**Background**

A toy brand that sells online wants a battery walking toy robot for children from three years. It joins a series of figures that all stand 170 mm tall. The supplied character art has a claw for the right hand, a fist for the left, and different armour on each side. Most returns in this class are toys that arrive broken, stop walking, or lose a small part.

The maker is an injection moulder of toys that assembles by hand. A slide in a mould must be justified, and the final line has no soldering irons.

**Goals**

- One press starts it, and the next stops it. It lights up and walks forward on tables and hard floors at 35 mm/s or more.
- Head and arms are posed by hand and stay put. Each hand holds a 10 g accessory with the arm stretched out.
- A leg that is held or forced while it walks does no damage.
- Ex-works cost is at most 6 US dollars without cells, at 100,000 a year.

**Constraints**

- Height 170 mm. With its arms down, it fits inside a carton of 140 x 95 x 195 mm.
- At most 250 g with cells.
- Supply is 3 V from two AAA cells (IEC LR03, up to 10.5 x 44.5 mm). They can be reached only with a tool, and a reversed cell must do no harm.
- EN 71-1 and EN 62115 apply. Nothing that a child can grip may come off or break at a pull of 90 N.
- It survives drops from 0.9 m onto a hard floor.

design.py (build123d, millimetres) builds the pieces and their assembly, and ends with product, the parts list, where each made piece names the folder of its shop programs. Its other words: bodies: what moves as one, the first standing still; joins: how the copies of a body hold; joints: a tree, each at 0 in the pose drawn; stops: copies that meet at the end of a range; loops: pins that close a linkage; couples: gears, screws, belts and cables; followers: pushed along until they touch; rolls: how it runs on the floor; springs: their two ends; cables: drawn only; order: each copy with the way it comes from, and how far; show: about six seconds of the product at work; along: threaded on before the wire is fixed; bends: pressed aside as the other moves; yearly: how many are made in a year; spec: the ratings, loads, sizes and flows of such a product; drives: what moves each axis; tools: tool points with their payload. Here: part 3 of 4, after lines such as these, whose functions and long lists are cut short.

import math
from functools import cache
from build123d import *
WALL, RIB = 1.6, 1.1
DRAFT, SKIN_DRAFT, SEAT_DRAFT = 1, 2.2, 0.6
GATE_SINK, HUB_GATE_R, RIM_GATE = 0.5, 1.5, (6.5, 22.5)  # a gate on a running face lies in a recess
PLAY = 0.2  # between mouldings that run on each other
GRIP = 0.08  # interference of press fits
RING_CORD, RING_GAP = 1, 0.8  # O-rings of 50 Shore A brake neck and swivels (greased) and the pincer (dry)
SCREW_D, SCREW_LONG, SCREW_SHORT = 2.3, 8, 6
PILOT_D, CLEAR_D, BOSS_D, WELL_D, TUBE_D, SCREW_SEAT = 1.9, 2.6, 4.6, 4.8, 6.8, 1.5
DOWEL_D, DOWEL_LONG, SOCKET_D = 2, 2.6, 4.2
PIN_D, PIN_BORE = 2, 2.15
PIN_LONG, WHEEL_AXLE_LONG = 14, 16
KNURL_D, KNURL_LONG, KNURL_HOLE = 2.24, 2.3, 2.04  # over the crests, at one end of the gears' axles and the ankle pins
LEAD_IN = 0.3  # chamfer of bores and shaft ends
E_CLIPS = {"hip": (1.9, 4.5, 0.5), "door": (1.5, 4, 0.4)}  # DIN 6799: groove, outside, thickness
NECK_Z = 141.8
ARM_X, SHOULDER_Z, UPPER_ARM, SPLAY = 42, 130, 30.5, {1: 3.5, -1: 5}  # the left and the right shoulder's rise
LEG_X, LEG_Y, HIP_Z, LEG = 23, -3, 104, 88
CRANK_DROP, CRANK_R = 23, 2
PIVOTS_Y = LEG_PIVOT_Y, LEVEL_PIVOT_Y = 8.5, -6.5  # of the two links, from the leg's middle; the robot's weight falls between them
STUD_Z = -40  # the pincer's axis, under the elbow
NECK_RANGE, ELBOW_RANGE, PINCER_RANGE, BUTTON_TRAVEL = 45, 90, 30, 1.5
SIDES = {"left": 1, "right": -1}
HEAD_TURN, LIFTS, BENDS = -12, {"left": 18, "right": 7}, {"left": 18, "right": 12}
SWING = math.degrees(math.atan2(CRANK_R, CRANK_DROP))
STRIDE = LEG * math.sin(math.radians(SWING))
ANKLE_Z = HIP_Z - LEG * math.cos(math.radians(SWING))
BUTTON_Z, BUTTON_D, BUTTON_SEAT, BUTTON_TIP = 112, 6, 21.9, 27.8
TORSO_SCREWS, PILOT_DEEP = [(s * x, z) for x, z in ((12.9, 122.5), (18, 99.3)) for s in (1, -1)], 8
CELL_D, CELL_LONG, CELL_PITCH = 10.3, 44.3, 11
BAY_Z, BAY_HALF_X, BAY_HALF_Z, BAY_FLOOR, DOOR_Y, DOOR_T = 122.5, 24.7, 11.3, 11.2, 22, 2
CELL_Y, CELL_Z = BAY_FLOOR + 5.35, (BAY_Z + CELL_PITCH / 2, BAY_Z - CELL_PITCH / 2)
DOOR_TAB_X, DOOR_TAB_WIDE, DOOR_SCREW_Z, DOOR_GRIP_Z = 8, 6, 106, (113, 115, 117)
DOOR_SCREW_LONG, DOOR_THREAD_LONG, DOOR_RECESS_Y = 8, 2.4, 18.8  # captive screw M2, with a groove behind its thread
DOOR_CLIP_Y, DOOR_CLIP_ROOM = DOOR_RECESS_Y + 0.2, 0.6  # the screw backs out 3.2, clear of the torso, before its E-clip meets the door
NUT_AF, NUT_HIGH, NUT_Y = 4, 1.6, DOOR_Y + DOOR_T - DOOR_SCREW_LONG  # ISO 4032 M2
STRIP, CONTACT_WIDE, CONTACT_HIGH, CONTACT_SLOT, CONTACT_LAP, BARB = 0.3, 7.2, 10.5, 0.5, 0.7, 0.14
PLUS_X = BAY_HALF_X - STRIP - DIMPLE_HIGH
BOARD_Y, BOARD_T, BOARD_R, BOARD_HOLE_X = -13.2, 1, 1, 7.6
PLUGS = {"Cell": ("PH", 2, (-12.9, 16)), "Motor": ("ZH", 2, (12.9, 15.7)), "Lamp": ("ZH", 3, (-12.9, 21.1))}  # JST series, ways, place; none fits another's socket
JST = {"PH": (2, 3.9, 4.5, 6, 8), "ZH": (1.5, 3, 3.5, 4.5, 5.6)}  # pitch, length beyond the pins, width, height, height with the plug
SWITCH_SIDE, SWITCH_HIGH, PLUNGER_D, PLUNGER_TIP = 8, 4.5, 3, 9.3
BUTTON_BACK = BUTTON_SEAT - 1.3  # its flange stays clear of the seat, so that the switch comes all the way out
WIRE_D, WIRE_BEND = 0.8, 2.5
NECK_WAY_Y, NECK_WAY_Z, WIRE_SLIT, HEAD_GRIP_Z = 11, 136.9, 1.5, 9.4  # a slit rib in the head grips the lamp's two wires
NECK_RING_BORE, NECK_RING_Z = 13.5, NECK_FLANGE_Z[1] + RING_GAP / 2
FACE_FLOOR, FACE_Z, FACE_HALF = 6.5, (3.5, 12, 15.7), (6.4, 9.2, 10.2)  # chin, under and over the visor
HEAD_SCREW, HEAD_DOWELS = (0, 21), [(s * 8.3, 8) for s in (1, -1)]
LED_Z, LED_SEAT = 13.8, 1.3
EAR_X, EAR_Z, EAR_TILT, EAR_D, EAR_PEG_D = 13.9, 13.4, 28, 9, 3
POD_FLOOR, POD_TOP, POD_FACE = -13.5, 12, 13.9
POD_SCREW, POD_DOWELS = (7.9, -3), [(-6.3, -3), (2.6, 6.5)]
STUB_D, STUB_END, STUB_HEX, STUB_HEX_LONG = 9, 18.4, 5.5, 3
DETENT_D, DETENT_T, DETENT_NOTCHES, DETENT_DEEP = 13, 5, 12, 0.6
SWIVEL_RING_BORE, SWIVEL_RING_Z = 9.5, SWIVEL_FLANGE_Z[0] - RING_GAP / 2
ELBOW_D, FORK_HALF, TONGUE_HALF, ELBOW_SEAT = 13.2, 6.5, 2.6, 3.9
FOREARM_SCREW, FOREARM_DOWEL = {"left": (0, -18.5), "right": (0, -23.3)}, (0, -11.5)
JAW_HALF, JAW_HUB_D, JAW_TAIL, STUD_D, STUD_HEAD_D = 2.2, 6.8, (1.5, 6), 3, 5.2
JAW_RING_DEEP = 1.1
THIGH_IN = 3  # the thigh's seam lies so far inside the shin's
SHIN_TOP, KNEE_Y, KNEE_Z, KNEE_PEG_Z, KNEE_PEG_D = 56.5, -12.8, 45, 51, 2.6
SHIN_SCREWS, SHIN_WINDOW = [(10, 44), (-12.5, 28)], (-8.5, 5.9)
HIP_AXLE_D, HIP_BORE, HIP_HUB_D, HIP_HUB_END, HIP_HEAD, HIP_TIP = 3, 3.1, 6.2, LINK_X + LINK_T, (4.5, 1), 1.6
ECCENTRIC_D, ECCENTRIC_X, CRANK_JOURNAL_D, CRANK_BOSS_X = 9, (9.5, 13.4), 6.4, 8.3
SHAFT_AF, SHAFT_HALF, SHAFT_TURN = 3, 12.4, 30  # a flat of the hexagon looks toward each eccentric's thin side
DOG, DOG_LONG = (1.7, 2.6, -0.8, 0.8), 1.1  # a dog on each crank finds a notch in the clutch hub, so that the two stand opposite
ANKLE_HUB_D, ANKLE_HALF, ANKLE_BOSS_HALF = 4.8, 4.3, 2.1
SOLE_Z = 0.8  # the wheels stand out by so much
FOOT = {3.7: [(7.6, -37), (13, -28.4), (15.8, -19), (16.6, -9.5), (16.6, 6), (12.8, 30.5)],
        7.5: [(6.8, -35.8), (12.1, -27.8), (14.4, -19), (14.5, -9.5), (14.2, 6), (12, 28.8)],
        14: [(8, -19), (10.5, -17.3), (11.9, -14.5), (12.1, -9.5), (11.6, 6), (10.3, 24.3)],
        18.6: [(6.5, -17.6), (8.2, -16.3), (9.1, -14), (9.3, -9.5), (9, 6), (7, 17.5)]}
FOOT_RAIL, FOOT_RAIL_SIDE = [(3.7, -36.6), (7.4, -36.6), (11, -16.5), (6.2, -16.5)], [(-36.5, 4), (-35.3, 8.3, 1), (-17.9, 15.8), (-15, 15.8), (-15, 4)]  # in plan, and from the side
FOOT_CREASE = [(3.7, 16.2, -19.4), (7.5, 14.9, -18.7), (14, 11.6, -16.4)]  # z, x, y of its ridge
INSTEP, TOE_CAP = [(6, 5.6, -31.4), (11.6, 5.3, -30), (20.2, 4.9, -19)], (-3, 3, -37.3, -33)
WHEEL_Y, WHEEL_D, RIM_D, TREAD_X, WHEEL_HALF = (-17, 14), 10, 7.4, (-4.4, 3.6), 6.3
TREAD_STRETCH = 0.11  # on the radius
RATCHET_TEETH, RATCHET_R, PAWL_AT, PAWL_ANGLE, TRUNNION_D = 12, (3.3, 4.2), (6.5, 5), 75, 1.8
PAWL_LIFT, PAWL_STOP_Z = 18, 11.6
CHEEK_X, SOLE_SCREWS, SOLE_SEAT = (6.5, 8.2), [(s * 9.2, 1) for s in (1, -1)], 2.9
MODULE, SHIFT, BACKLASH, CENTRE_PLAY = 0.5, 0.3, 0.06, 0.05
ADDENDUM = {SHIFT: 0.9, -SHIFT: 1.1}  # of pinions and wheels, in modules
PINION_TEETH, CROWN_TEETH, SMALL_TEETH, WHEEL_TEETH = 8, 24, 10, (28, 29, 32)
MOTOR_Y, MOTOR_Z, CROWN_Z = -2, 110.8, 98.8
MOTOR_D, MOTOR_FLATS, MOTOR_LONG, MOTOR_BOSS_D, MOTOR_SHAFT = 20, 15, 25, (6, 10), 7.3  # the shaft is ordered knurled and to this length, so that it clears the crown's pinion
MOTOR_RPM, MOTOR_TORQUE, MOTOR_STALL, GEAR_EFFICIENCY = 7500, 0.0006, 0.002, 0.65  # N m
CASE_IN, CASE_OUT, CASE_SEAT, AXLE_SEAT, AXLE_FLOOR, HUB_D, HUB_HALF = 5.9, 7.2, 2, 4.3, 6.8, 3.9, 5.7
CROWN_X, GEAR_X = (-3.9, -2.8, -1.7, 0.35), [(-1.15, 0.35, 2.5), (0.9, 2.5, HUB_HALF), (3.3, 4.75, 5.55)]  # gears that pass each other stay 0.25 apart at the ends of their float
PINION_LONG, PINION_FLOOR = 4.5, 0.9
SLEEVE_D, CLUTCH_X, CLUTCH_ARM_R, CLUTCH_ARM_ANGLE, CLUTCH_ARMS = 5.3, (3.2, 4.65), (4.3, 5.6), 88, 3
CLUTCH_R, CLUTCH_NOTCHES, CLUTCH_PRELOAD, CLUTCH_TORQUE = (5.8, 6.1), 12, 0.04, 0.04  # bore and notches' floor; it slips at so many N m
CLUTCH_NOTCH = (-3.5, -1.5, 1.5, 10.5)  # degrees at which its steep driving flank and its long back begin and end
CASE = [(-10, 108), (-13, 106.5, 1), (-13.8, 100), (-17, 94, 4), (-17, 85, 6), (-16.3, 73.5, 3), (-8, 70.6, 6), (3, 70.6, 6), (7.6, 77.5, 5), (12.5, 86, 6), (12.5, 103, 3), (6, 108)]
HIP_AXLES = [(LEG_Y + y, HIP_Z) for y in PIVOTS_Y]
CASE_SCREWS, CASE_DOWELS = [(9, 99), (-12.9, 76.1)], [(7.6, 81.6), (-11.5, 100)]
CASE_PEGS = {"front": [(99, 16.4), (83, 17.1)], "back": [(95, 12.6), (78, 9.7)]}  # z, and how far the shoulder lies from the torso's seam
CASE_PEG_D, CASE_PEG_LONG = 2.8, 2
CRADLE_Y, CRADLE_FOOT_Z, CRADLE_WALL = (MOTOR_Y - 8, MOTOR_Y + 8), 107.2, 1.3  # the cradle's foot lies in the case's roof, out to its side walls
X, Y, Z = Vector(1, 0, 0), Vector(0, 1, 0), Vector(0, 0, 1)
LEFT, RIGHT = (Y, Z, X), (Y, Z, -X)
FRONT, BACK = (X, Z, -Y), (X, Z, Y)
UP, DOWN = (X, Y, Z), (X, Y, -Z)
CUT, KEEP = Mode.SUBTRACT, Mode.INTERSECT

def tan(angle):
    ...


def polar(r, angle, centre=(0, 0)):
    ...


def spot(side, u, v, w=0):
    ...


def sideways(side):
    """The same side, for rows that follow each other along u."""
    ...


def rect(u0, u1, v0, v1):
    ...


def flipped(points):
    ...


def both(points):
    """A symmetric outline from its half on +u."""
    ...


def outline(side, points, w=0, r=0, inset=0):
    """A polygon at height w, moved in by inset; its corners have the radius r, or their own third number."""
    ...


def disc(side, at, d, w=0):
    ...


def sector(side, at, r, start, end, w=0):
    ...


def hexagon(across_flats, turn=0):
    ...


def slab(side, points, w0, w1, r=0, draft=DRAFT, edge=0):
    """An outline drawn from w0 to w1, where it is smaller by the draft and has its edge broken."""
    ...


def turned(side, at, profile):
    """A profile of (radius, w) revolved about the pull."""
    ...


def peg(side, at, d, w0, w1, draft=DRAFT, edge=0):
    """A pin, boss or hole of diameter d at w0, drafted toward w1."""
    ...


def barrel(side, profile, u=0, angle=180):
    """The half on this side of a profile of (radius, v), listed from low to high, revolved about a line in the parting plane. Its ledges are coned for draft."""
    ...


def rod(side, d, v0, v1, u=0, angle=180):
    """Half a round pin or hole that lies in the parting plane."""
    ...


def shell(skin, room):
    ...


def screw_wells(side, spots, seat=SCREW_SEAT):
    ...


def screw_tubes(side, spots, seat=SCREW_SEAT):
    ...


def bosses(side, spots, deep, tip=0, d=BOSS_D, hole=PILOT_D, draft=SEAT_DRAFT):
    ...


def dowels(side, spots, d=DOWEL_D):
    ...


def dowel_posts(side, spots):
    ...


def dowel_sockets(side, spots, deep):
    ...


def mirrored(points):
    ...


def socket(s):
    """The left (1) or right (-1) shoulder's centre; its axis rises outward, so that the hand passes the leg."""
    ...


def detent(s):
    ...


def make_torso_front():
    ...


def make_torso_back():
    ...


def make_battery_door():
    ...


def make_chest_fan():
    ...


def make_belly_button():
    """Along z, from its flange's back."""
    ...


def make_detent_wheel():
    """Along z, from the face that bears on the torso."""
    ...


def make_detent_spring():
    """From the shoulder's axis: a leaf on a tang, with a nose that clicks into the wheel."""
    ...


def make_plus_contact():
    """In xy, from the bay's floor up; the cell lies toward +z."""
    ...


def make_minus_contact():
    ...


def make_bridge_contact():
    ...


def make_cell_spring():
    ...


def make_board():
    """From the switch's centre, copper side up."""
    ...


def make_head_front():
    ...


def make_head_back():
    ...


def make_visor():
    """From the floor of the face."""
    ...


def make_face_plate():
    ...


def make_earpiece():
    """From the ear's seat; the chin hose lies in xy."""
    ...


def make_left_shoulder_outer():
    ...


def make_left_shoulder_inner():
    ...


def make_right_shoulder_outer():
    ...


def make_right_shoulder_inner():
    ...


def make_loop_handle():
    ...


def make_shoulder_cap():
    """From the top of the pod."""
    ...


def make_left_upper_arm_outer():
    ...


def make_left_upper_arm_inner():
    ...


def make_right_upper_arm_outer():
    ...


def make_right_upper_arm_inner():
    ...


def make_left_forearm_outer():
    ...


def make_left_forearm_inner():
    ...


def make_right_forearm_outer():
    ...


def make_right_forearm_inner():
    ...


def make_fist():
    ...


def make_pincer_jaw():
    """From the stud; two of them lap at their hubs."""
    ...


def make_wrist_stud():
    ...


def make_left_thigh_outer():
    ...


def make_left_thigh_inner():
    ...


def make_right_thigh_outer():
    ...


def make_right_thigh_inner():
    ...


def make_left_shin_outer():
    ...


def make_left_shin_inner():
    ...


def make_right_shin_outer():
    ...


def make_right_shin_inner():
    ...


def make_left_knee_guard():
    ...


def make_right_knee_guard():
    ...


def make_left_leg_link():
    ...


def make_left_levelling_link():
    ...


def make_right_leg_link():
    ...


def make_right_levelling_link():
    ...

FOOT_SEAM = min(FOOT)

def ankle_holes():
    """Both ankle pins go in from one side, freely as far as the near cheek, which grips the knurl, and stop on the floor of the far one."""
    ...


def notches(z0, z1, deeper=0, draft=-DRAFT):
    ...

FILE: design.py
@cache
def foot_skin():
    with BuildPart() as skin:
        loft([outline(UP, both(plan), z, 5 if z < 10 else 1.8) for z, plan in FOOT.items()], ruled=True)
        add([slab(UP, points, FOOT_SEAM, 17, 0.5, 2) & Solid.extrude(outline(LEFT, FOOT_RAIL_SIDE, -12), X * 24) for points in mirrored(FOOT_RAIL)])
        loft([outline(UP, rect(-x, x, y, -14 - z / 20), z, 0.8) for z, x, y in INSTEP], ruled=True)
        add(slab(UP, rect(*TOE_CAP), FOOT_SEAM, 7.8, 0.6, 8, 0.4))
        add([Solid.make_loft([outline(UP, mirrored([(x - 2, y - 1.6), (x, y), (x - 0.4, y + 3.4)])[k], z, 0.3).outer_wire() for z, x, y in FOOT_CREASE], True) for k in (0, 1)])
        add(notches(FOOT_SEAM - 1, 20, 0, -3), mode=CUT)
    return skin.part


@cache
def foot_room():
    with BuildPart() as room:
        loft([outline(UP, both(plan), z - 1.3 * (z > FOOT_SEAM), 5 if z < 10 else 1.8, 1.25 + 0.35 * (z == FOOT_SEAM)) for z, plan in FOOT.items()], ruled=True)
        loft([outline(UP, rect(-x, x, y, -15.1 - z / 20), z, 0.4) for z, x, y in [(6, 4, -28.6), (10.6, 3.8, -28.4), (18, 3.4, -19.2)]], ruled=True)
        add(notches(FOOT_SEAM - 1, 20, 1.5, -3), mode=CUT)
        gap, low, ends = ANKLE_HALF + 0.05, ANKLE_Z - ANKLE_HUB_D / 2, (LEVEL_PIVOT_Y - 3.1, LEG_PIVOT_Y + 3.1)
        cheeks = [rect(gap - 0.3, gap + RIB, ends[0] + 0.4, ends[1] - 0.4), *(rect(gap, 15, y - ANKLE_BOSS_HALF, y + ANKLE_BOSS_HALF) for y in PIVOTS_Y)]
        add([slab(UP, points, low, 25, 0, -SEAT_DRAFT) for cheek in cheeks for points in mirrored(cheek)], mode=CUT)  # cheeks of the ankle, solid out to the wall round each pin
        add(slab(UP, rect(-gap, gap, *ends), low - 0.5, 25, 0, SEAT_DRAFT))
        keepers = [(y, WHEEL_D / 2 + PIN_D / 2) for y in WHEEL_Y] + [(y + PAWL_AT[0] - 0.5, WHEEL_D / 2 + PAWL_AT[1] + TRUNNION_D / 2) for y in WHEEL_Y]
        add([slab(UP, points, z + 0.1, 25, 0, -SEAT_DRAFT) for y, z in keepers for points in mirrored(rect(CHEEK_X[0] + 0.2, CHEEK_X[1], y - 1.2, y + 1.2))], mode=CUT)  # keep axles and pawls down
        nose = [rect(TREAD_X[1] + 0.6, CHEEK_X[1] - 0.3, y + 0.9, y + 0.9 + RIB) for y in WHEEL_Y]
        add([slab(UP, points, PAWL_STOP_Z, 25, 0, -SEAT_DRAFT) for points in nose], mode=CUT)  # keep the pawls from tipping over
        bosses(UP, SOLE_SCREWS, 12.5, SOLE_SEAT + SCREW_SEAT)
    return room.part


def make_foot():
    with BuildPart() as foot:
        add(shell(foot_skin(), foot_room()))
        add(ankle_holes(), mode=CUT)
    return foot.part

def make_sole():
    low, top = SOLE_Z, FOOT_SEAM
    axle_z, pawl_z = WHEEL_D / 2, WHEEL_D / 2 + PAWL_AT[1]
    with BuildPart() as sole:
        add(slab(UP, [(x + 0.5 * math.copysign(1, x), y + 0.7 * math.copysign(1, y)) for x, y in both(FOOT[FOOT_SEAM])], top, low, 5, 1))
        add(notches(top, low - 1, -0.3), mode=CUT)
        for y in WHEEL_Y:  # cheeks with open seats for axle and pawl
            seats = [(y, axle_z, PIN_D, 2.8, WHEEL_AXLE_LONG / 2 + PLAY + RIB), (y + PAWL_AT[0], pawl_z, TRUNNION_D, 2.4, CHEEK_X[1] + 0.05)]
            add([slab(UP, points, top, z + d / 2, 0, SEAT_DRAFT) for at, z, d, long, x in seats for points in mirrored(rect(CHEEK_X[0] - 0.05, x, at - long, at + long))])
            for (at, z, d, *_), end in zip(seats, (WHEEL_AXLE_LONG / 2 + PLAY, 10)):  # the axle's seats are shut at their ends
                extrude(outline(LEFT, rect(at - d / 2 - 0.1, at + d / 2 + 0.1, z - d / 2 - 0.05, z + 3), -end, d / 2), 2 * end, mode=CUT)
            extrude(outline(UP, rect(-CHEEK_X[0] + 0.05, CHEEK_X[0] - 0.05, y - 5.5, y + 5.5), low), top - low, mode=CUT)
        add([slab(UP, points, top, top + 1.2, 0.3, 10) for points in (rect(-4.6, 4.6, -35, -33.8), rect(-7, 7, 27, 28.2))])  # lips that locate the foot
        add([peg(UP, at, TUBE_D, top, SOLE_SEAT + SCREW_SEAT) for at in SOLE_SCREWS])
        add([peg(UP, at, WELL_D, SOLE_SEAT, low - 1, -DRAFT) for at in SOLE_SCREWS], mode=CUT)
        add([peg(UP, at, CLEAR_D, SOLE_SEAT, 6, 0) for at in SOLE_SCREWS], mode=CUT)
    return sole.part


def make_ratchet_wheel():
    """Along x. Its teeth let the pawl ride over them when it rolls forward."""
    step, (root, tip) = 360 / RATCHET_TEETH, RATCHET_R
    with BuildPart() as wheel:
        teeth = [polar(r, PAWL_ANGLE + 3 + step * k + a) for k in range(RATCHET_TEETH) for r, a in ((root, 0), (tip, 0), (tip, 4), (root, step - 5))]
        extrude(outline(LEFT, teeth, TREAD_X[1]), WHEEL_HALF - GATE_SINK - TREAD_X[1])
        extrude(disc(LEFT, (0, 0), PIN_BORE + 1.5), WHEEL_HALF)
        add(turned(LEFT, (0, 0), [(0, TREAD_X[1]), (RIM_D / 2, TREAD_X[1]), (RIM_D / 2 - 0.09, TREAD_X[0], 0.4), (2.2, TREAD_X[0]), (2.15, -WHEEL_HALF), (0, -WHEEL_HALF)]))
        extrude(disc(LEFT, (0, 0), PIN_BORE, -WHEEL_HALF), 2 * WHEEL_HALF, mode=CUT)
    return wheel.part


def make_tread():
    with BuildPart() as tread:
        add(turned(LEFT, (0, 0), [(RIM_D / 2 - TREAD_STRETCH, TREAD_X[1]), (WHEEL_D / 2, TREAD_X[1], 0.4), (WHEEL_D / 2, TREAD_X[0], 0.4), (RIM_D / 2 - 0.09 - TREAD_STRETCH, TREAD_X[0])]))
    return tread.part


def make_pawl():
    """From its trunnions, lying in the ratchet by its own weight."""
    wheel, plane = (-PAWL_AT[0], -PAWL_AT[1]), TREAD_X[1] + 0.3
    nose = [polar(RATCHET_R[1] + 0.9, PAWL_ANGLE + 1, wheel), polar(RATCHET_R[0] + 0.02, PAWL_ANGLE + 1, wheel), polar(RATCHET_R[1] + 0.25, PAWL_ANGLE - 20, wheel)]
    with BuildPart() as pawl:
        extrude(outline(LEFT, [(0, 1.1), *nose, (0, -1)], plane), WHEEL_HALF - plane)
        add([peg(LEFT, (0, 0), 2.8, plane, s * WHEEL_HALF, SEAT_DRAFT) for s in (1, -1)])
        add([peg(LEFT, (0, 0), TRUNNION_D, plane, s * CHEEK_X[1], 0, 0.3) for s in (1, -1)])
    return pawl.part


# ---------------------------------------------------------------- drive
def centre_distance(teeth):
    return MODULE * (teeth + SMALL_TEETH) / 2 + CENTRE_PLAY


def meeting(a, ra, b, rb):
    """The point ra from a and rb from b, to the left of the line from a to b."""
    apart = math.dist(a, b)
    return polar(ra, math.degrees(math.atan2(b[1] - a[1], b[0] - a[0]) + math.acos((ra ** 2 + apart ** 2 - rb ** 2) / (2 * ra * apart))), a)


CRANK_AT, CROWN_AT = (LEG_Y, HIP_Z - CRANK_DROP), (MOTOR_Y, CROWN_Z)
SECOND_AT = polar(centre_distance(WHEEL_TEETH[2]), 58, CRANK_AT)
FIRST_AT = meeting(SECOND_AT, centre_distance(WHEEL_TEETH[1]), CROWN_AT, centre_distance(WHEEL_TEETH[0]))
AXLES = [CROWN_AT, FIRST_AT, SECOND_AT]


def gear(side, teeth, shift, w):
    """Involute teeth of 20 degrees, the first one along u."""
    pitch = MODULE * teeth / 2
    base, tip, root = pitch * math.cos(math.radians(20)), pitch + MODULE * (ADDENDUM[shift] + shift), pitch - MODULE * (1.25 - shift)
    involute = lambda r: math.tan(math.acos(base / r)) - math.acos(base / r)
    half_tooth = lambda r: math.degrees((MODULE * (math.pi / 2 + 2 * shift * tan(20)) - BACKLASH) / (2 * pitch) + involute(pitch) - involute(max(r, base)))
    start, edges = max(base, root + 0.1), []
    for k in range(teeth):
        at = lambda r, s, n=k: spot(side, *polar(r, 360 / teeth * n + s * half_tooth(r)), w)
        flank = (start, (start + tip) / 2, tip)
        edges += [Edge.make_line(at(root, -1), at(start, -1)), Edge.make_three_point_arc(*(at(r, -1) for r in flank)), Edge.make_line(at(tip, -1), at(tip, 1)),
                  Edge.make_three_point_arc(*(at(r, 1) for r in flank[::-1])), Edge.make_line(at(start, 1), at(root, 1)), Edge.make_line(at(root, 1), at(root, -1, k + 1))]
    return Face(Wire(edges))


def hub(x):
    """A hub from the axle's seat to the far wall of the case, drafted both ways from x, with its bore and the notch of its gate."""
    add([peg(LEFT, (0, 0), HUB_D, x, end, SEAT_DRAFT) for end in (HUB_HALF, 0.1 - AXLE_SEAT)])
    extrude(outline(LEFT, rect(0, HUB_D, -0.65, 0.65), HUB_HALF - GATE_SINK), GATE_SINK, mode=CUT)
    extrude(disc(LEFT, (0, 0), PIN_D + 0.1, -HUB_HALF), 2 * HUB_HALF, mode=CUT)


def mouth(side, at, d, w, way):
    """The chamfer of a bore that begins at w and runs that way."""
    return turned(side, at, [(0, w), (d / 2 + LEAD_IN, w), (d / 2, w + way * LEAD_IN), (0, w + way * LEAD_IN)])


def make_motor_pinion():
    with BuildPart() as pinion:
        extrude(gear(UP, PINION_TEETH, SHIFT, 0), PINION_LONG, Z)
        extrude(disc(UP, (0, 0), PIN_D - GRIP, PINION_FLOOR), PINION_LONG, mode=CUT)  # the shaft stops on its floor
        add(mouth(UP, (0, 0), PIN_D - GRIP, PINION_LONG, -1), mode=CUT)
    return pinion.part


def make_crown_gear():
    back, face, tips, end = CROWN_X
    pitch = MODULE * CROWN_TEETH / 2
    with BuildPart() as crown:
        extrude(disc(LEFT, (0, 0), 2 * pitch + 2.2, back), face - back)
        sections = [outline(LEFT, [(pitch - 0.2, -inner), (pitch + 0.95, -outer), (pitch + 0.95, outer), (pitch - 0.2, inner)], x) for x, inner, outer in ((face, 0.48, 0.6), (tips, 0.13, 0.11))]
        tooth = Solid.make_loft([s.outer_wire() for s in sections], True)
        add([tooth.rotate(Axis.X, 360 / CROWN_TEETH * k) for k in range(CROWN_TEETH)])
        extrude(gear(LEFT, SMALL_TEETH, SHIFT, face), end - face, X)
        hub(back)
    return crown.part


def compound_gear(stage):
    back, face, end = GEAR_X[stage]
    with BuildPart() as part:
        extrude(gear(LEFT, WHEEL_TEETH[stage], -SHIFT, back), face - back, X)
        extrude(gear(LEFT, SMALL_TEETH, SHIFT, face), end - face, X)
        hub(back)
    return part.part


def make_first_gear():
    return compound_gear(0)


def make_second_gear():
    return compound_gear(1)


def clutch_notch(angle, grow=0):
    bore, floor = CLUTCH_R
    return [polar(r, angle + a) for r, a in zip((bore, floor + grow, floor + grow, bore), CLUTCH_NOTCH)]


def make_output_gear():
    """A cup that turns on the clutch hub's sleeve, with notches inside its rim."""
    back, web, end = GEAR_X[2]
    step = 360 / CLUTCH_NOTCHES
    with BuildPart() as part:
        extrude(gear(LEFT, WHEEL_TEETH[2], -SHIFT, back), end - back, X)
        extrude(disc(LEFT, (0, 0), SLEEVE_D + 2, end), CASE_IN - 0.15 - end)
        extrude(outline(LEFT, [p for k in range(CLUTCH_NOTCHES) for p in (*clutch_notch(step * k), polar(CLUTCH_R[0], step * k + 18.5))], back), web - back, mode=CUT)
        extrude(disc(LEFT, (0, 0), SLEEVE_D + 0.1), CASE_IN, mode=CUT)
        add(peg(LEFT, polar(*RIM_GATE), 1.1, end + PLAY - GATE_SINK, end, -5), mode=CUT)  # recess of the gate
    return part.part


def shaft_section(grow, w=0):
    return outline(LEFT, hexagon(SHAFT_AF + grow, SHAFT_TURN), w)


def make_clutch_hub():
    """A sleeve on the crankshaft, from crank to crank. The noses of its three spring arms lie in the output gear's notches, and click out when a leg is held or forced."""
    (back, face), (inner, outer) = CLUTCH_X, CLUTCH_ARM_R
    with BuildPart() as part:
        for nose in (360 / CLUTCH_ARMS * k for k in range(CLUTCH_ARMS)):
            root, tip = nose - CLUTCH_ARM_ANGLE, nose + CLUTCH_NOTCH[3]
            extrude(outline(LEFT, rect(0, outer - 0.1, -0.9, 0.9), back).rotate(Axis.X, root), face - back)
            extrude(sector(LEFT, (0, 0), outer, root, tip, back) - disc(LEFT, (0, 0), 2 * inner, back), face - back, X)
            points = clutch_notch(nose, CLUTCH_PRELOAD)
            extrude(outline(LEFT, [polar(inner + 0.5, nose + CLUTCH_NOTCH[0]), *points[:3], polar(outer + 0.2, tip - 1), polar(inner + 0.5, tip - 1)], back), face - back)
        add([peg(LEFT, (0, 0), SLEEVE_D, back, s * CASE_IN, SEAT_DRAFT) for s in (1, -1)])
        extrude(shaft_section(0.1, -CASE_IN), 2 * CASE_IN, mode=CUT)
        notch = rect(1, SLEEVE_D, DOG[2] - 0.1, DOG[3] + 0.1)
        extrude([outline(LEFT, notch, CASE_IN - DOG_LONG), outline(RIGHT, flipped(notch), CASE_IN - DOG_LONG)], DOG_LONG, mode=CUT)
        extrude(outline(LEFT, rect(-SLEEVE_D, 0, -0.6, 0.6), CASE_IN - GATE_SINK), GATE_SINK, mode=CUT)  # recess of the gate, too narrow for a dog
    return part.part


def shaft_profile():
    """(radius, x) round the hexagon's corners, with a chamfer at each end."""
    corner, end = SHAFT_AF / math.sqrt(3), SHAFT_AF / 2 - LEAD_IN
    ends = [(0, SHAFT_HALF), (end, SHAFT_HALF), (corner + 0.01, SHAFT_HALF - corner + end)]
    return [*((r, -x) for r, x in ends), *reversed(ends)]


def make_crankshaft():
    with BuildPart() as shaft:
        extrude(outline(LEFT, hexagon(SHAFT_AF), -SHAFT_HALF), 2 * SHAFT_HALF)
        add(turned(LEFT, (0, 0), shaft_profile()), mode=KEEP)
    return shaft.part


def make_crank():
    """An eccentric, so that the steel shaft runs on under the leg's load; the shaft stops on the floor of its socket."""
    back, (flange, face), journal = CRANK_BOSS_X + PLAY, ECCENTRIC_X, CASE_IN + 0.05
    with BuildPart() as crank:
        extrude(disc(LEFT, (0, 0), ECCENTRIC_D, back), flange - back)
        add(peg(LEFT, (0, 0), CRANK_JOURNAL_D, back, journal, 0, LEAD_IN))
        add(peg(LEFT, (CRANK_R, 0), ECCENTRIC_D, flange, face, SEAT_DRAFT, 0.4))
        extrude(shaft_section(-GRIP), SHAFT_HALF, mode=CUT)
        loft([shaft_section(LEAD_IN, journal), shaft_section(-GRIP, journal + LEAD_IN)], mode=CUT)
        extrude(outline(LEFT, rect(*DOG), journal), -DOG_LONG)
        add(peg(LEFT, (2 * CRANK_R, 0), 2.6, face, flange + 1, 2), mode=CUT)  # cored out
    return crank.part


@cache
def gear_case_skin(side):
    with BuildPart() as skin:
        add(slab(side, CASE, 0, CASE_OUT, 0.5))
        add(slab(side, rect(*CRADLE_Y, CRADLE_FOOT_Z, MOTOR_Z + MOTOR_LONG + 0.2 + CRADLE_WALL), 0, MOTOR_FLATS / 2 + 0.15 + CRADLE_WALL, 0.5, 3))
        add(peg(side, CRANK_AT, ECCENTRIC_D, CASE_OUT - 0.5, CRANK_BOSS_X))
        add(rod(sideways(side), 3, 7.6, NUT_Y - 0.6, DOOR_SCREW_Z))  # keeps the door's nut from being pushed in
        for z, w in CASE_PEGS["front"]:
            add(barrel(sideways(side), [(CASE_PEG_D / 2, -w - CASE_PEG_LONG), (CASE_PEG_D / 2, -w), (2.4, -w), (2.4, 3.4 - w)], z))
        for z, w in CASE_PEGS["back"]:
            add(barrel(sideways(side), [(2.4, w - 3.4), (2.4, w), (CASE_PEG_D / 2, w), (CASE_PEG_D / 2, w + CASE_PEG_LONG)], z))
        if side is RIGHT:
            add([peg(side, at, SOCKET_D, CASE_OUT - 0.5, AXLE_FLOOR + 0.9) for at in AXLES])
            screw_wells(side, CASE_SCREWS, CASE_SEAT)
        else:
            dowels(side, CASE_DOWELS)
    return skin.part


@cache
def gear_case_room(side):
    with BuildPart() as room:
        loft([outline(side, CASE, w, 0.5, CRADLE_WALL + w * tan(DRAFT)) for w in (0, CASE_IN)], ruled=True)
        add(slab(side, rect(CRADLE_Y[0] + 1.6, CRADLE_Y[1] - 1.6, 104, MOTOR_Z - 1.5), 0, CASE_IN, 0.5))
        add(slab(side, rect(MOTOR_Y - 12, MOTOR_Y + 12, MOTOR_Z - 0.1, MOTOR_Z + MOTOR_LONG + 0.2), 0, MOTOR_FLATS / 2 + 0.1, 0, SEAT_DRAFT))  # size 130 motor
        add(slab(side, rect(MOTOR_Y, MOTOR_Y + 11, MOTOR_Z + MOTOR_LONG - 1, MOTOR_Z + MOTOR_LONG + 3), 0, 2.2, 0))  # lets the lamp's wires into the neck
        add([rod(side, d + 0.1, z - 2.5, z + 2.5, MOTOR_Y) for d, z in zip(MOTOR_BOSS_D, (MOTOR_Z, MOTOR_Z + MOTOR_LONG))])
        add(peg(side, CRANK_AT, CRANK_JOURNAL_D + PLAY, 1, 10, 0))
        y, z = CASE_DOWELS[1]
        add(slab(side, rect(y - 3, y + 0.1, z, HIP_Z), -1, 10, 0, -SEAT_DRAFT), mode=CUT)  # ties the front dowel to the hip's boss
        bosses(side, HIP_AXLES, 10, AXLE_SEAT, HIP_HUB_D, HIP_BORE, 0)
        if side is RIGHT:
            screw_tubes(side, CASE_SCREWS, CASE_SEAT)
            dowel_sockets(side, CASE_DOWELS, DOWEL_LONG + 0.6)
            bosses(side, AXLES, AXLE_FLOOR, AXLE_SEAT, SOCKET_D, KNURL_HOLE, 0)  # the axles are pressed in, knurl first, down to the floor
            add([mouth(side, at, KNURL_HOLE - 0.2, AXLE_SEAT, 1) for at in AXLES])
        else:
            add([peg(side, at, PIN_D + 0.12, 1, 10, 0) for at in AXLES])
            add([mouth(side, at, PIN_D + 0.12, CASE_IN, 1) for at in AXLES])
            add([mouth(side, at, HIP_BORE, AXLE_SEAT, 1) for at in HIP_AXLES])
            (y0, z0), (y1, z1) = CASE_SCREWS
            ties = [rect(y0, y0 + 6, z0 - 2, z0 + 2), [(y1 + 2, z1), (y1, z1 + 2), (y1 - 6, z1 + 2), (y1 - 6, z1 - 8), (y1 + 2, z1 - 8)]]
            add([slab(side, points, -1, 10, 0, -SEAT_DRAFT) for points in ties], mode=CUT)  # tie the bosses to the wall
            bosses(side, CASE_SCREWS, 10, d=BOSS_D - 0.3)
            dowel_posts(side, CASE_DOWELS)
    return room.part


def make_gear_case_left():
    return shell(gear_case_skin(LEFT), gear_case_room(LEFT))


def make_gear_case_right():
    return shell(gear_case_skin(RIGHT), gear_case_room(RIGHT))


# ---------------------------------------------------------------- bought parts
MOTOR_TAG = (2.5, -11.6, MOTOR_LONG - 2.5)


def make_motor():
    """Size 130, shaft down, from its front face."""
    with BuildPart() as motor:
        extrude(disc(UP, (0, 0), MOTOR_D), MOTOR_LONG)
        extrude(outline(UP, rect(-MOTOR_FLATS / 2, MOTOR_FLATS / 2, -MOTOR_D, MOTOR_D)), MOTOR_LONG, mode=KEEP)
        add([peg(UP, (0, 0), MOTOR_BOSS_D[0], 0, -1.6, 0), peg(UP, (0, 0), MOTOR_BOSS_D[1], MOTOR_LONG, MOTOR_LONG + 2, 0)])
        x, y, z = MOTOR_TAG
        extrude([outline(UP, points, z - 0.15) for points in mirrored(rect(x - 0.8, x + 0.8, y - 0.6, -9))], 0.3)
        add(peg(UP, (0, 0), PIN_D + 0.04, -2, MOTOR_LONG + 1, 0), mode=CUT)
    return motor.part


def make_motor_shaft():
    with BuildPart() as shaft:
        extrude(disc(UP, (0, 0), PIN_D, -MOTOR_SHAFT), MOTOR_SHAFT + MOTOR_LONG + 0.9)
    return shaft.part


def make_push_switch():
    with BuildPart() as switch:
        Box(SWITCH_SIDE, SWITCH_SIDE, SWITCH_HIGH, align=(Align.CENTER, Align.CENTER, Align.MIN))
        extrude(disc(UP, (0, 0), PLUNGER_D + 0.1, 1), SWITCH_HIGH, mode=CUT)
    return switch.part


def make_switch_plunger():
    with BuildPart() as plunger:
        extrude(disc(UP, (0, 0), PLUNGER_D, 1 + BUTTON_TRAVEL), PLUNGER_TIP - 1 - BUTTON_TRAVEL)
    return plunger.part


def make_led():
    with BuildPart() as led:
        add(turned(UP, (0, 0), [(0, 0), (1.9, 0), (1.9, 1), (1.5, 1), (1.5, 5.16, 1.45), (0, 5.16)]))
        extrude([outline(DOWN, points) for points in mirrored(rect(1, 1.5, -0.25, 0.25))], 4)
    return led.part


def make_cell():
    with BuildPart() as cell:
        add(turned(UP, (0, 0), [(0, 0), (CELL_D / 2, 0, 0.45), (CELL_D / 2, CELL_LONG - 1.2, 0.45), (1.85, CELL_LONG - 1.2), (1.85, CELL_LONG), (0, CELL_LONG)]))
    return cell.part


def pan_screw(d, long, head, high, point):
    with BuildPart() as screw:
        add(turned(UP, (0, 0), [(0, -long), (point[0] / 2, -long), (d / 2, point[1] - long), (d / 2, 0), (head / 2, 0), (head / 2, high, high / 2), (0, high)]))
        add([slab(UP, rect(-a, a, -b, b), high, high - 1, 0, 8) for a, b in ((1.1, 0.3), (0.3, 1.1))], mode=CUT)
    return screw.part


def make_tapping_screw(long):
    return pan_screw(SCREW_D, long, 4.4, 1.9, (0.5, 1.84))


def make_door_screw():
    groove, _, thick = E_CLIPS["door"]
    with BuildPart() as screw:
        add(pan_screw(2, DOOR_SCREW_LONG, 4, 1.6, (1.5, 0.24)))
        w = DOOR_Y + DOOR_T - DOOR_CLIP_Y + 0.02
        extrude(disc(DOWN, (0, 0), 3, w) - disc(DOWN, (0, 0), groove, w), thick + 0.04, Z, mode=CUT)
    return screw.part


def make_door_nut():
    with BuildPart() as nut:
        extrude(outline(UP, hexagon(NUT_AF)), NUT_HIGH)
        extrude(disc(UP, (0, 0), 2), NUT_HIGH, mode=CUT)
    return nut.part


def make_e_clip(groove, outside, thick):
    with BuildPart() as clip:
        extrude(disc(UP, (0, 0), outside), thick)
        extrude(disc(UP, (0, 0), groove), thick, mode=CUT)
        extrude(outline(UP, rect(0, outside, -0.46 * groove, 0.46 * groove)), thick, mode=CUT)
    return clip.part


def plug_body(series, ways, inset):
    """The section of a socket, or of its plug, with the key on one side."""
    pitch, more, across, *_ = JST[series]
    x, y = (pitch * (ways - 1) + more) / 2 - inset, across / 2 - inset
    return outline(UP, both([(x, -y), (x, y), *([(0.5, y), (0.5, y + inset)] if inset else [])]), 1 if inset else 0)


def make_socket(series, ways):
    high = JST[series][3]
    with BuildPart() as part:
        extrude(plug_body(series, ways, 0), high)
        extrude(plug_body(series, ways, 0.5), high, mode=CUT)
    return part.part


def make_plug(series, ways):
    *_, high, top = JST[series]
    with BuildPart() as part:
        extrude(plug_body(series, ways, 0.48), top - 1)  # a friction fit
        extrude(plug_body(series, ways, 0).moved(Pos(0, 0, high + 0.3)), top - high - 0.3)
    return part.part


def make_o_ring(bore):
    with BuildPart() as ring:
        Torus((bore + RING_CORD) / 2, RING_CORD / 2)
    return ring.part


def make_knurled_pin():
    plain = PIN_LONG - KNURL_LONG
    with BuildPart() as pin:
        add(turned(UP, (0, 0), [(0, 0), (PIN_D / 2 - 0.2, 0), (PIN_D / 2, 0.2), (PIN_D / 2, plain - 0.3), (KNURL_D / 2, plain), (KNURL_D / 2, PIN_LONG - 0.2), (PIN_D / 2 - 0.1, PIN_LONG), (0, PIN_LONG)]))
    return pin.part


def make_hip_axle():
    """Along z, from under its head; it carries a link of each leg, and an E-clip keeps them on."""
    (head_d, head_high), (groove_d, _, clip_t), r = HIP_HEAD, E_CLIPS["hip"], HIP_AXLE_D / 2
    groove = 2 * (HIP_HUB_END + 0.1)
    tip = groove + HIP_TIP
    with BuildPart() as axle:
        add(turned(UP, (0, 0), [(0, -head_high), (head_d / 2, -head_high, 0.3), (head_d / 2, 0), (r, 0), (r, groove), (groove_d / 2, groove), (groove_d / 2, groove + clip_t + 0.05),
                                (r, groove + clip_t + 0.05), (r, tip - LEAD_IN), (r - LEAD_IN, tip), (0, tip)]))
    return axle.part


def make_wheel_axle():
    """ISO 2338 dowel pin."""
    long = WHEEL_AXLE_LONG
    with BuildPart() as pin:
        add(turned(UP, (0, 0), [(0, 0), (PIN_D / 2 - 0.2, 0), (PIN_D / 2, 0.2), (PIN_D / 2, long - 0.2), (PIN_D / 2 - 0.2, long), (0, long)]))
    return pin.part


# ---------------------------------------------------------------- places
head = Pos(0, 0, NECK_Z) * Rot(Z=HEAD_TURN)
shoulder = {n: socket(s) * Rot(X=-LIFTS[n]) for n, s in SIDES.items()}
elbow = {n: shoulder[n] * Pos(0, 0, -UPPER_ARM) * Rot(X=-BENDS[n]) for n in SIDES}
stud = elbow["right"] * Pos(0, 0, STUD_Z)
link, level = ({n: Pos(0, LEG_Y + y, HIP_Z) * Rot(X=s * SWING) * Pos(0, -y, -HIP_Z) for n, s in SIDES.items()} for y in PIVOTS_Y)
shin = {n: link[n] * Pos(s * LEG_X, 0, 0) for n, s in SIDES.items()}
thigh_at = {n: shin[n] * Pos(-s * THIGH_IN, 0, 0) for n, s in SIDES.items()}
foot = {n: Pos(s * LEG_X, LEG_Y + s * STRIDE, 0) for n, s in SIDES.items()}
wheels = [foot[n] * Pos(0, y, WHEEL_D / 2) for n in SIDES for y in WHEEL_Y]
pawls = [place * Pos(0, *PAWL_AT) for place in wheels]
board = Location(Plane((0, BOARD_Y, BUTTON_Z), X, -Y))
motor = Pos(0, MOTOR_Y, MOTOR_Z)


def facing(side, at, w):
    """Places a part whose z points to that side."""
    return Location(Plane(spot(side, *at, w), side[0], side[2]))


def in_mesh(driven_at, driven_turn, teeth, at):
    """The angle at which a pinion's tooth stands in a gap of the wheel that it drives."""
    line = math.degrees(math.atan2(at[1] - driven_at[1], at[0] - driven_at[0]))
    return line + 180 + 180 / SMALL_TEETH - (driven_turn - line) * teeth / SMALL_TEETH


second_turn = in_mesh(CRANK_AT, 0, WHEEL_TEETH[2], SECOND_AT)
first_turn = in_mesh(SECOND_AT, second_turn, WHEEL_TEETH[1], FIRST_AT)
crown_turn = in_mesh(FIRST_AT, first_turn, WHEEL_TEETH[0], CROWN_AT)
pinion_turn = 180 + (crown_turn - 90 + 180 / CROWN_TEETH) * CROWN_TEETH / PINION_TEETH
inward = {"left": RIGHT, "right": LEFT}
long_screws = {
    "head": [head * facing(BACK, HEAD_SCREW, SCREW_SEAT)],
    "torso": [facing(BACK, at, SCREW_SEAT) for at in TORSO_SCREWS],
    "case": [facing(RIGHT, at, CASE_SEAT) for at in CASE_SCREWS],
    **{f"{n} shoulder": [shoulder[n] * facing(inward[n], POD_SCREW, SCREW_SEAT)] for n in SIDES},
    **{f"{n} elbow": [shoulder[n] * facing(inward[n], (0, -UPPER_ARM), ELBOW_SEAT)] for n in SIDES},
    **{f"{n} forearm": [elbow[n] * facing(inward[n], FOREARM_SCREW[n], SCREW_SEAT)] for n in SIDES},
    **{f"{n} shin": [shin[n] * facing(RIGHT, at, SCREW_SEAT) for at in SHIN_SCREWS] for n in SIDES},
    **{f"{n} detent": [shoulder[n] * facing(inward[n], (0, 0), STUB_END + DETENT_T)] for n in SIDES},
    **{f"{n} sole": [foot[n] * facing(DOWN, at, -SOLE_SEAT) for at in SOLE_SCREWS] for n in SIDES},
}
knurled_pins = {
    "gears": [facing(RIGHT, at, AXLE_FLOOR - PIN_LONG) for at in AXLES],
    **{f"{n} ankle": [foot[n] * facing(RIGHT, (y, ANKLE_Z), -PIN_LONG / 2) for y in PIVOTS_Y] for n in SIDES},
}
sockets = {name: facing(BACK, (x, BUTTON_Z + up), BOARD_Y) for name, (*_, (x, up)) in PLUGS.items()}
cell_springs = [facing(side, (CELL_Y, z), STRIP - BAY_HALF_X) for side, z in zip((RIGHT, LEFT), CELL_Z)]
board_screws = [facing(BACK, (s * BOARD_HOLE_X, BUTTON_Z), BOARD_Y) for s in (1, -1)]

if __name__ == "__main__":
    long_screw, short_screw, pin, wheel_axle = make_tapping_screw(SCREW_LONG), make_tapping_screw(SCREW_SHORT), make_knurled_pin(), make_wheel_axle()
    jaw, crank, cell, cell_spring, detent_wheel, detent_spring = make_pincer_jaw(), make_crank(), make_cell(), make_cell_spring(), make_detent_wheel(), make_detent_spring()
    foot_shell, sole, wheel, tread, pawl = make_foot(), make_sole(), make_ratchet_wheel(), make_tread(), make_pawl()
    swivel_ring, hip_axle, hip_clip = make_o_ring(SWIVEL_RING_BORE), make_hip_axle(), make_e_clip(*E_CLIPS["hip"])
    assembly = Compound(children=[
        Pos() * make_torso_front(),  # Torso front-1
        Pos() * make_torso_back(),  # Torso back-1
        Pos() * make_chest_fan(),  # Chest fan-1
        facing(FRONT, (0, BUTTON_Z), BUTTON_BACK) * make_belly_button(),  # Belly button-1
        Pos() * make_battery_door(),  # Battery door-1
        facing(BACK, (0, DOOR_SCREW_Z), DOOR_Y + DOOR_T) * make_door_screw(),  # Door screw-1
        facing(BACK, (0, DOOR_SCREW_Z), DOOR_CLIP_Y) * Rot(Z=-90) * make_e_clip(*E_CLIPS["door"]),  # Door clip-1
        facing(BACK, (0, DOOR_SCREW_Z), NUT_Y) * make_door_nut(),  # Door nut-1
        *[facing(side, (CELL_Y, z), PLUS_X - CELL_LONG) * cell for side, z in zip((RIGHT, LEFT), CELL_Z)],  # Cell
        Location(Plane((-BAY_HALF_X, BAY_FLOOR, CELL_Z[0]), -Z, X)) * make_plus_contact(),  # Plus contact-1
        Location(Plane((-BAY_HALF_X, BAY_FLOOR, CELL_Z[1]), -Z, X)) * make_minus_contact(),  # Minus contact-1
        Location(Plane((BAY_HALF_X, BAY_FLOOR, BAY_Z), Z, -X)) * make_bridge_contact(),  # Bridge contact-1
        *[place * cell_spring for place in cell_springs],  # Cell spring
        board * make_board(),  # Circuit board-1
        board * Pos(0, 0, BOARD_T) * make_push_switch(),  # Push switch-1
        board * Pos(0, 0, BOARD_T) * make_switch_plunger(),  # Switch plunger-1
        sockets["Cell"] * make_socket(*PLUGS["Cell"][:2]),  # Cell socket-1
        sockets["Cell"] * make_plug(*PLUGS["Cell"][:2]),  # Cell plug-1
        sockets["Motor"] * make_socket(*PLUGS["Motor"][:2]),  # Motor socket-1
        sockets["Motor"] * make_plug(*PLUGS["Motor"][:2]),  # Motor plug-1
        sockets["Lamp"] * make_socket(*PLUGS["Lamp"][:2]),  # Lamp socket-1
        sockets["Lamp"] * make_plug(*PLUGS["Lamp"][:2]),  # Lamp plug-1
        head * make_head_front(),  # Head front-1
        head * make_head_back(),  # Head back-1
        head * Pos(0, -FACE_FLOOR, 0) * make_visor(),  # Visor-1
        head * Pos(0, -FACE_FLOOR, 0) * make_face_plate(),  # Face plate-1
        head * Pos(EAR_X, 0, EAR_Z) * Rot(X=EAR_TILT) * make_earpiece(),  # Earpiece-1
        head * facing(FRONT, (0, LED_Z), LED_SEAT - 1) * make_led(),  # LED-1
        head * Pos(0, 0, NECK_RING_Z) * make_o_ring(NECK_RING_BORE),  # Neck ring-1
        shoulder["left"] * make_left_shoulder_outer(),  # Left shoulder outer-1
        shoulder["left"] * make_left_shoulder_inner(),  # Left shoulder inner-1
        shoulder["left"] * Pos(0, 0, POD_TOP) * make_shoulder_cap(),  # Shoulder cap-1
        shoulder["right"] * make_right_shoulder_outer(),  # Right shoulder outer-1
        shoulder["right"] * make_right_shoulder_inner(),  # Right shoulder inner-1
        shoulder["right"] * make_loop_handle(),  # Loop handle-1
        *[socket(s) * facing(inward[n], (0, 0), STUB_END) * detent_wheel for n, s in SIDES.items()],  # Detent wheel
        *[detent(s) * detent_spring for s in SIDES.values()],  # Detent spring
        shoulder["left"] * make_left_upper_arm_outer(),  # Left upper arm outer-1
        shoulder["left"] * make_left_upper_arm_inner(),  # Left upper arm inner-1
        shoulder["right"] * make_right_upper_arm_outer(),  # Right upper arm outer-1
        shoulder["right"] * make_right_upper_arm_inner(),  # Right upper arm inner-1
        *[shoulder[n] * Pos(0, 0, SWIVEL_RING_Z) * swivel_ring for n in SIDES],  # Swivel ring
        elbow["left"] * make_left_forearm_outer(),  # Left forearm outer-1
        elbow["left"] * make_left_forearm_inner(),  # Left forearm inner-1
        elbow["left"] * make_fist(),  # Fist-1
        elbow["right"] * make_right_forearm_outer(),  # Right forearm outer-1
        elbow["right"] * make_right_forearm_inner(),  # Right forearm inner-1
        *[stud * Rot(Z=turn) * jaw for turn in (0, 180)],  # Pincer jaw
        stud * make_wrist_stud(),  # Wrist stud-1
        stud * facing(BACK, (0, 0), JAW_RING_DEEP / 2) * make_o_ring(STUD_D),  # Pincer ring-1
        Pos() * make_gear_case_left(),  # Gear case left-1
        Pos() * make_gear_case_right(),  # Gear case right-1
        motor * make_motor(),  # Motor-1
        motor * make_motor_shaft(),  # Motor shaft-1
        motor * Pos(0, 0, -MOTOR_SHAFT - PINION_FLOOR) * Rot(Z=pinion_turn) * make_motor_pinion(),  # Motor pinion-1
        Pos(0, *CROWN_AT) * Rot(X=crown_turn) * make_crown_gear(),  # Crown gear-1
        Pos(0, *FIRST_AT) * Rot(X=first_turn) * make_first_gear(),  # First gear-1
        Pos(0, *SECOND_AT) * Rot(X=second_turn) * make_second_gear(),  # Second gear-1
        Pos(0, *CRANK_AT) * make_output_gear(),  # Output gear-1
        Pos(0, *CRANK_AT) * make_clutch_hub(),  # Clutch hub-1
        Pos(0, *CRANK_AT) * Rot(X=SHAFT_TURN) * make_crankshaft(),  # Crankshaft-1

        *[Pos(0, *CRANK_AT) * Rot(Z=turn) * crank for turn in (0, 180)],  # Crank
        *[facing(LEFT, at, -HIP_HUB_END - 0.1) * hip_axle for at in HIP_AXLES],  # Hip axle
        *[facing(LEFT, at, HIP_HUB_END + 0.12) * hip_clip for at in HIP_AXLES],  # Hip clip
        link["left"] * make_left_leg_link(),  # Left leg link-1
        link["right"] * make_right_leg_link(),  # Right leg link-1
        level["left"] * make_left_levelling_link(),  # Left levelling link-1
        level["right"] * make_right_levelling_link(),  # Right levelling link-1
        thigh_at["left"] * make_left_thigh_outer(),  # Left thigh outer-1
        thigh_at["left"] * make_left_thigh_inner(),  # Left thigh inner-1
        thigh_at["right"] * make_right_thigh_outer(),  # Right thigh outer-1
        thigh_at["right"] * make_right_thigh_inner(),  # Right thigh inner-1
        shin["left"] * make_left_shin_outer(),  # Left shin outer-1
        shin["left"] * make_left_shin_inner(),  # Left shin inner-1
        shin["right"] * make_right_shin_outer(),  # Right shin outer-1
        shin["right"] * make_right_shin_inner(),  # Right shin inner-1
        shin["left"] * Pos(0, KNEE_Y, 0) * make_left_knee_guard(),  # Left knee guard-1
        shin["right"] * Pos(0, KNEE_Y, 0) * make_right_knee_guard(),  # Right knee guard-1
        *[foot[n] * foot_shell for n in SIDES],  # Foot
        *[foot[n] * sole for n in SIDES],  # Sole
        *[place * pin for places in knurled_pins.values() for place in places],  # Knurled pin
        *[place * wheel for place in wheels],  # Ratchet wheel
        *[place * tread for place in wheels],  # Tread
        *[place * facing(LEFT, (0, 0), -WHEEL_AXLE_LONG / 2) * wheel_axle for place in wheels],  # Wheel axle
        *[place * pawl for place in pawls],  # Pawl
        *[place * long_screw for places in long_screws.values() for place in places],  # Screw
        *[place * short_screw for place in board_screws],  # Short screw
    ])


# ---------------------------------------------------------------- product
def xyz(place, *point):
    return [round(c, 3) + 0 for c in (place * Pos(*(point or (0, 0, 0)))).position]


def way(place, direction):
    return [round(c, 5) + 0 for c in (place * Pos(direction)).position - place.position]


def copies(name, *numbers):
    return [f"{name}-{k}" for k in numbers]


def by_place(name, places):
    counts = [len(group) for group in places.values()]
    return {key: copies(name, *range(sum(counts[:k]) + 1, sum(counts[:k + 1]) + 1)) for k, key in enumerate(places)}


def made(name, material, finish, **more):
    return {name: {"folder": name.lower().replace(" ", "_"), "material": material, "finish": finish, **more}}


def hinge(name, on, moves, place, axis=X, **more):
    return {"name": name, "type": "hinge", "on": on, "moves": moves, "at": xyz(place), "axis": way(place, axis), **more}


def put(what, direction=None, travel=30, place=Pos()):
    return {"put": what if isinstance(what, list) else [what], **({"from": way(place, direction), "travel": travel} if direction else {})}


def stretched(ring):
    return {"put": [ring], "in_place": "opened"}  # the ring stays whole and is stretched over its flange


def group(name, *steps):
    return {"group": name, "steps": list(steps)}


def wire(colour, plug, pin, out, *corners):
    """28 AWG stranded, from that pin of its plug (counted along x) back to y = out, and round corners (x, y, z) in the torso or ("head", x, y, z) in the head; None keeps the pin's x."""
    series, ways, (x, up) = PLUGS[plug]
    x += JST[series][0] * (pin - (ways - 1) / 2)
    corners = [(x, BOARD_Y + JST[series][4], BUTTON_Z + up), (x, out, BUTTON_Z + up), *((x, *c[1:]) if c[0] is None else c for c in corners)]
    points = [Vector(xyz(head, *c[1:]) if c[0] == "head" else c) for c in corners]
    runs = [(b - a).normalized() for a, b in zip(points, points[1:])]
    stations = [(corners[0], points[0], runs[0])]
    for corner, point, before, after in zip(corners[1:], points[1:], runs, runs[1:]):
        leg = WIRE_BEND * tan(before.get_angle(after) / 2)
        stations += [(corner, point - before * leg, before), (corner, point + after * leg, after)]
    stations.append((corners[-1], points[-1], runs[-1]))
    return {"d": WIRE_D, "finish": f"{colour} plastic", "through": [["head" if c[0] == "head" else "torso", [round(v, 2) for v in p], [round(v, 3) for v in run]] for c, p, run in stations]}


def up_the_neck(s):
    """Over the motor from behind, up the neck's bore, and through the head's grip to one lead of the LED."""
    z, beside = NECK_WAY_Z - s * WIRE_D / 2, s * WIRE_D / 2
    return ((None, 5, z), (None, NECK_WAY_Y, z), (s * 0.6, NECK_WAY_Y, z), (s * 0.6, 3.9, z),
            ("head", s * 0.6, 3.8, 3), ("head", beside, 7.5, 7.5), ("head", beside, 7.5, LED_Z), ("head", s * 1.25, 3.6, LED_Z))


YELLOW, GREY, SILVER, BLACK, NATURAL = "#f8b00c plastic", "#55595c plastic", "#b4b7ba plastic", "black plastic", "white plastic"
ACETAL = "acetal (POM)"
screws, pins = by_place("Screw", long_screws), by_place("Knurled pin", knurled_pins)
halves = lambda n, part: [f"{n.title()} {part} {side}-1" for side in ("outer", "inner")]
number = {"left": 1, "right": 2}
pair = {"left": (1, 2), "right": (3, 4)}
wheel_names = [f"{n} {end}" for n in SIDES for end in ("toe", "heel")]
hands = {"left": ["Fist-1"], "right": ["Pincer jaw-1", "Wrist stud-1"]}
crests = {"left": "Shoulder cap-1", "right": "Loop handle-1"}
hip_at, level_at = ({n: Pos(s * (CASE_OUT + HIP_HUB_END) / 2, *at) for n, s in SIDES.items()} for at in HIP_AXLES)
gear_ratios = [-teeth / SMALL_TEETH for teeth in WHEEL_TEETH]

pieces, bodies, joints, joins, stops, loops, limb_steps = {}, {"torso": ["Torso front-1"]}, [], [], [], [], []
for name in ("Torso front", "Torso back", "Battery door", "Head front", "Head back"):
    pieces |= made(name, "ABS", YELLOW)
for n in SIDES:
    for part, finish in (("shoulder", YELLOW), ("upper arm", SILVER), ("forearm", YELLOW), ("thigh", GREY), ("shin", YELLOW)):
        pieces |= made(f"{n.title()} {part} outer", "ABS", finish) | made(f"{n.title()} {part} inner", "ABS", finish)
    pieces |= made(f"{n.title()} knee guard", "ABS", YELLOW) | made(f"{n.title()} leg link", "PA66-GF50", GREY) | made(f"{n.title()} levelling link", "PA66-GF50", GREY)
for finish, names in ((BLACK, ("Chest fan", "Shoulder cap", "Loop handle", "Wrist stud")), (SILVER, ("Face plate", "Fist")), (GREY, ("Foot", "Sole")),
                      (NATURAL, ("Belly button", "Gear case left", "Gear case right"))):
    for name in names:
        pieces |= made(name, "ABS", finish)
for name in ("Motor pinion", "Crown gear", "First gear", "Second gear", "Output gear", "Clutch hub", "Crank", "Detent wheel", "Ratchet wheel", "Pawl"):
    pieces |= made(name, ACETAL, NATURAL)
pieces |= made("Detent spring", ACETAL, NATURAL, flexible=True) | made("Pincer jaw", ACETAL, GREY) | made("Earpiece", "TPU", BLACK)
for name in ("Plus contact", "Minus contact", "Bridge contact"):
    pieces |= made(name, "steel DC01", "nickel")
pieces |= made("Cell spring", "spring steel", "nickel")
pieces |= made("Visor", "PC", "#a8400f translucent plastic") | made("Tread", "TPE", "black rubber") | made("Crankshaft", "cold-heading steel C10C", "zinc steel") | made("Circuit board", "FR4", "green")
MOTOR, SWITCH = f"brushed DC motor, size 130, 3 V 0.3 A {MOTOR_RPM} rpm, knurled shaft {PIN_D} x {MOTOR_SHAFT}", f"latching push switch {SWITCH_SIDE} x {SWITCH_SIDE} SMD, 30 V 1 A"
pieces |= {
    "Motor": {"bought": MOTOR, "finish": "zinc steel", "material": "steel", "grams": 16},
    "Motor shaft": {"bought": MOTOR, "finish": "steel", "material": "steel", "grams": 1},
    "Push switch": {"bought": SWITCH, "finish": BLACK, "material": "PA6", "grams": 0.3},
    "Switch plunger": {"bought": SWITCH, "finish": NATURAL, "material": "PA6", "grams": 0.1},
    "LED": {"bought": "self-flashing red LED 3 mm, 2 V 15 mA", "finish": "red clear plastic", "material": "epoxy", "grams": 0.1},
    "Cell": {"bought": "CELL AAA", "grams": 11.5},
    "Screw": {"bought": f"TAPPING {SCREW_D}x{SCREW_LONG}"},
    "Short screw": {"bought": f"TAPPING {SCREW_D}x{SCREW_SHORT}"},
    "Door screw": {"bought": f"captive pan-head screw M2 x {DOOR_SCREW_LONG}, thread {DOOR_THREAD_LONG} long, grooved for an E-clip", "finish": "zinc steel", "material": "steel", "grams": 0.25,
                   "threads": [{"male": True, "d": 2, "pitch": 0.4, "from": [0, 0, DOOR_THREAD_LONG - DOOR_SCREW_LONG], "to": [0, 0, -DOOR_SCREW_LONG]}]},
    "Door nut": {"bought": "ISO4032 M2"},
    **{f"{name.title()} clip": {"bought": f"DIN6799 {groove}"} for name, (groove, *_) in E_CLIPS.items()},
    **{f"{name} {part}": {"bought": f"JST {series} {part}, {ways} ways", "finish": NATURAL, "material": "PA6", "grams": 0.1} for name, (series, ways, _) in PLUGS.items() for part in ("socket", "plug")},
    "Hip axle": {"bought": f"headed steel hinge pin {HIP_AXLE_D} x {2 * (HIP_HUB_END + 0.1) + HIP_TIP:.0f}, grooved for an E-clip", "finish": "zinc steel", "material": "steel", "grams": 1.8},
    "Knurled pin": {"bought": f"knurled-end steel pin {PIN_D} x {PIN_LONG}", "finish": "zinc steel", "material": "steel", "grams": 0.35},
    "Neck ring": {"bought": f"ORING {NECK_RING_BORE}x{RING_CORD}"},
    "Swivel ring": {"bought": f"ORING {SWIVEL_RING_BORE}x{RING_CORD}"},
    "Pincer ring": {"bought": f"ORING {STUD_D}x{RING_CORD}"},
    "Wheel axle": {"bought": f"ISO2338 {PIN_D}x{WHEEL_AXLE_LONG}"},
}

bodies |= {
    "head": ["Head front-1", "Head back-1", "Visor-1", "Face plate-1", "Earpiece-1", "LED-1", "Neck ring-1", *screws["head"]],
    "button": ["Belly button-1", "Switch plunger-1"],
    "rotor": ["Motor shaft-1", "Motor pinion-1"],
    "crown gear": ["Crown gear-1"], "first gear": ["First gear-1"], "second gear": ["Second gear-1"],
    "crank": ["Output gear-1", "Clutch hub-1", "Crankshaft-1", "Crank-1", "Crank-2"],  # as one, as long as the clutch holds
    "jaw": ["Pincer jaw-2", "Pincer ring-1"],
}
joints += [
    hinge("crank", "torso", "crank", Pos(0, *CRANK_AT)),
    *(hinge(name, "torso", name, Pos(0, *at)) for name, at in zip(("crown gear", "first gear", "second gear"), AXLES)),
    hinge("rotor", "torso", "rotor", motor, Z),
    hinge("neck", "torso", "head", head, Z, range=[-NECK_RANGE - HEAD_TURN, NECK_RANGE - HEAD_TURN], holds_by=["Neck ring-1", "Torso back-1"]),
    {"name": "button", "type": "slide", "on": "torso", "moves": "button", "at": [0, -BUTTON_SEAT, BUTTON_Z], "axis": [0, 1, 0], "range": [0, BUTTON_TRAVEL],
     "holds_by": ["Switch plunger-1", "Push switch-1"]},  # the switch latches part-way in, and springs out to its own stop at the next press
]
stops += [{"joint": "neck", "at": s * NECK_RANGE - HEAD_TURN, "between": ["Head front-1", "Torso back-1"]} for s in (1, -1)]
stops += [{"joint": "button", "at": BUTTON_TRAVEL, "between": ["Switch plunger-1", "Push switch-1"]}]
joins += [[part, "Torso back-1", "press"] for part in ("Door nut-1", "Plus contact-1", "Minus contact-1", "Bridge contact-1")]
joins += [["Cell spring-1", "Bridge contact-1", "solder"], ["Cell spring-2", "Minus contact-1", "solder"]]
joins += [join for name in PLUGS for join in ([f"{name} socket-1", "Circuit board-1", "solder"], [f"{name} plug-1", f"{name} socket-1", "press"])]
joins += [["Chest fan-1", "Torso front-1", "glue"], ["Push switch-1", "Circuit board-1", "solder"], ["Belly button-1", "Switch plunger-1", "press"],
          ["Motor pinion-1", "Motor shaft-1", "press"], *([part, "Head front-1", "glue"] for part in ("Visor-1", "Face plate-1", "Earpiece-1", "LED-1")),
          *([axle, "Gear case right-1", "press"] for axle in pins["gears"]), *([part, "Crankshaft-1", "press"] for part in ("Crank-1", "Crank-2")),
          ["Shoulder cap-1", "Left shoulder outer-1", "glue"], ["Wrist stud-1", "Right forearm outer-1", "glue"]]
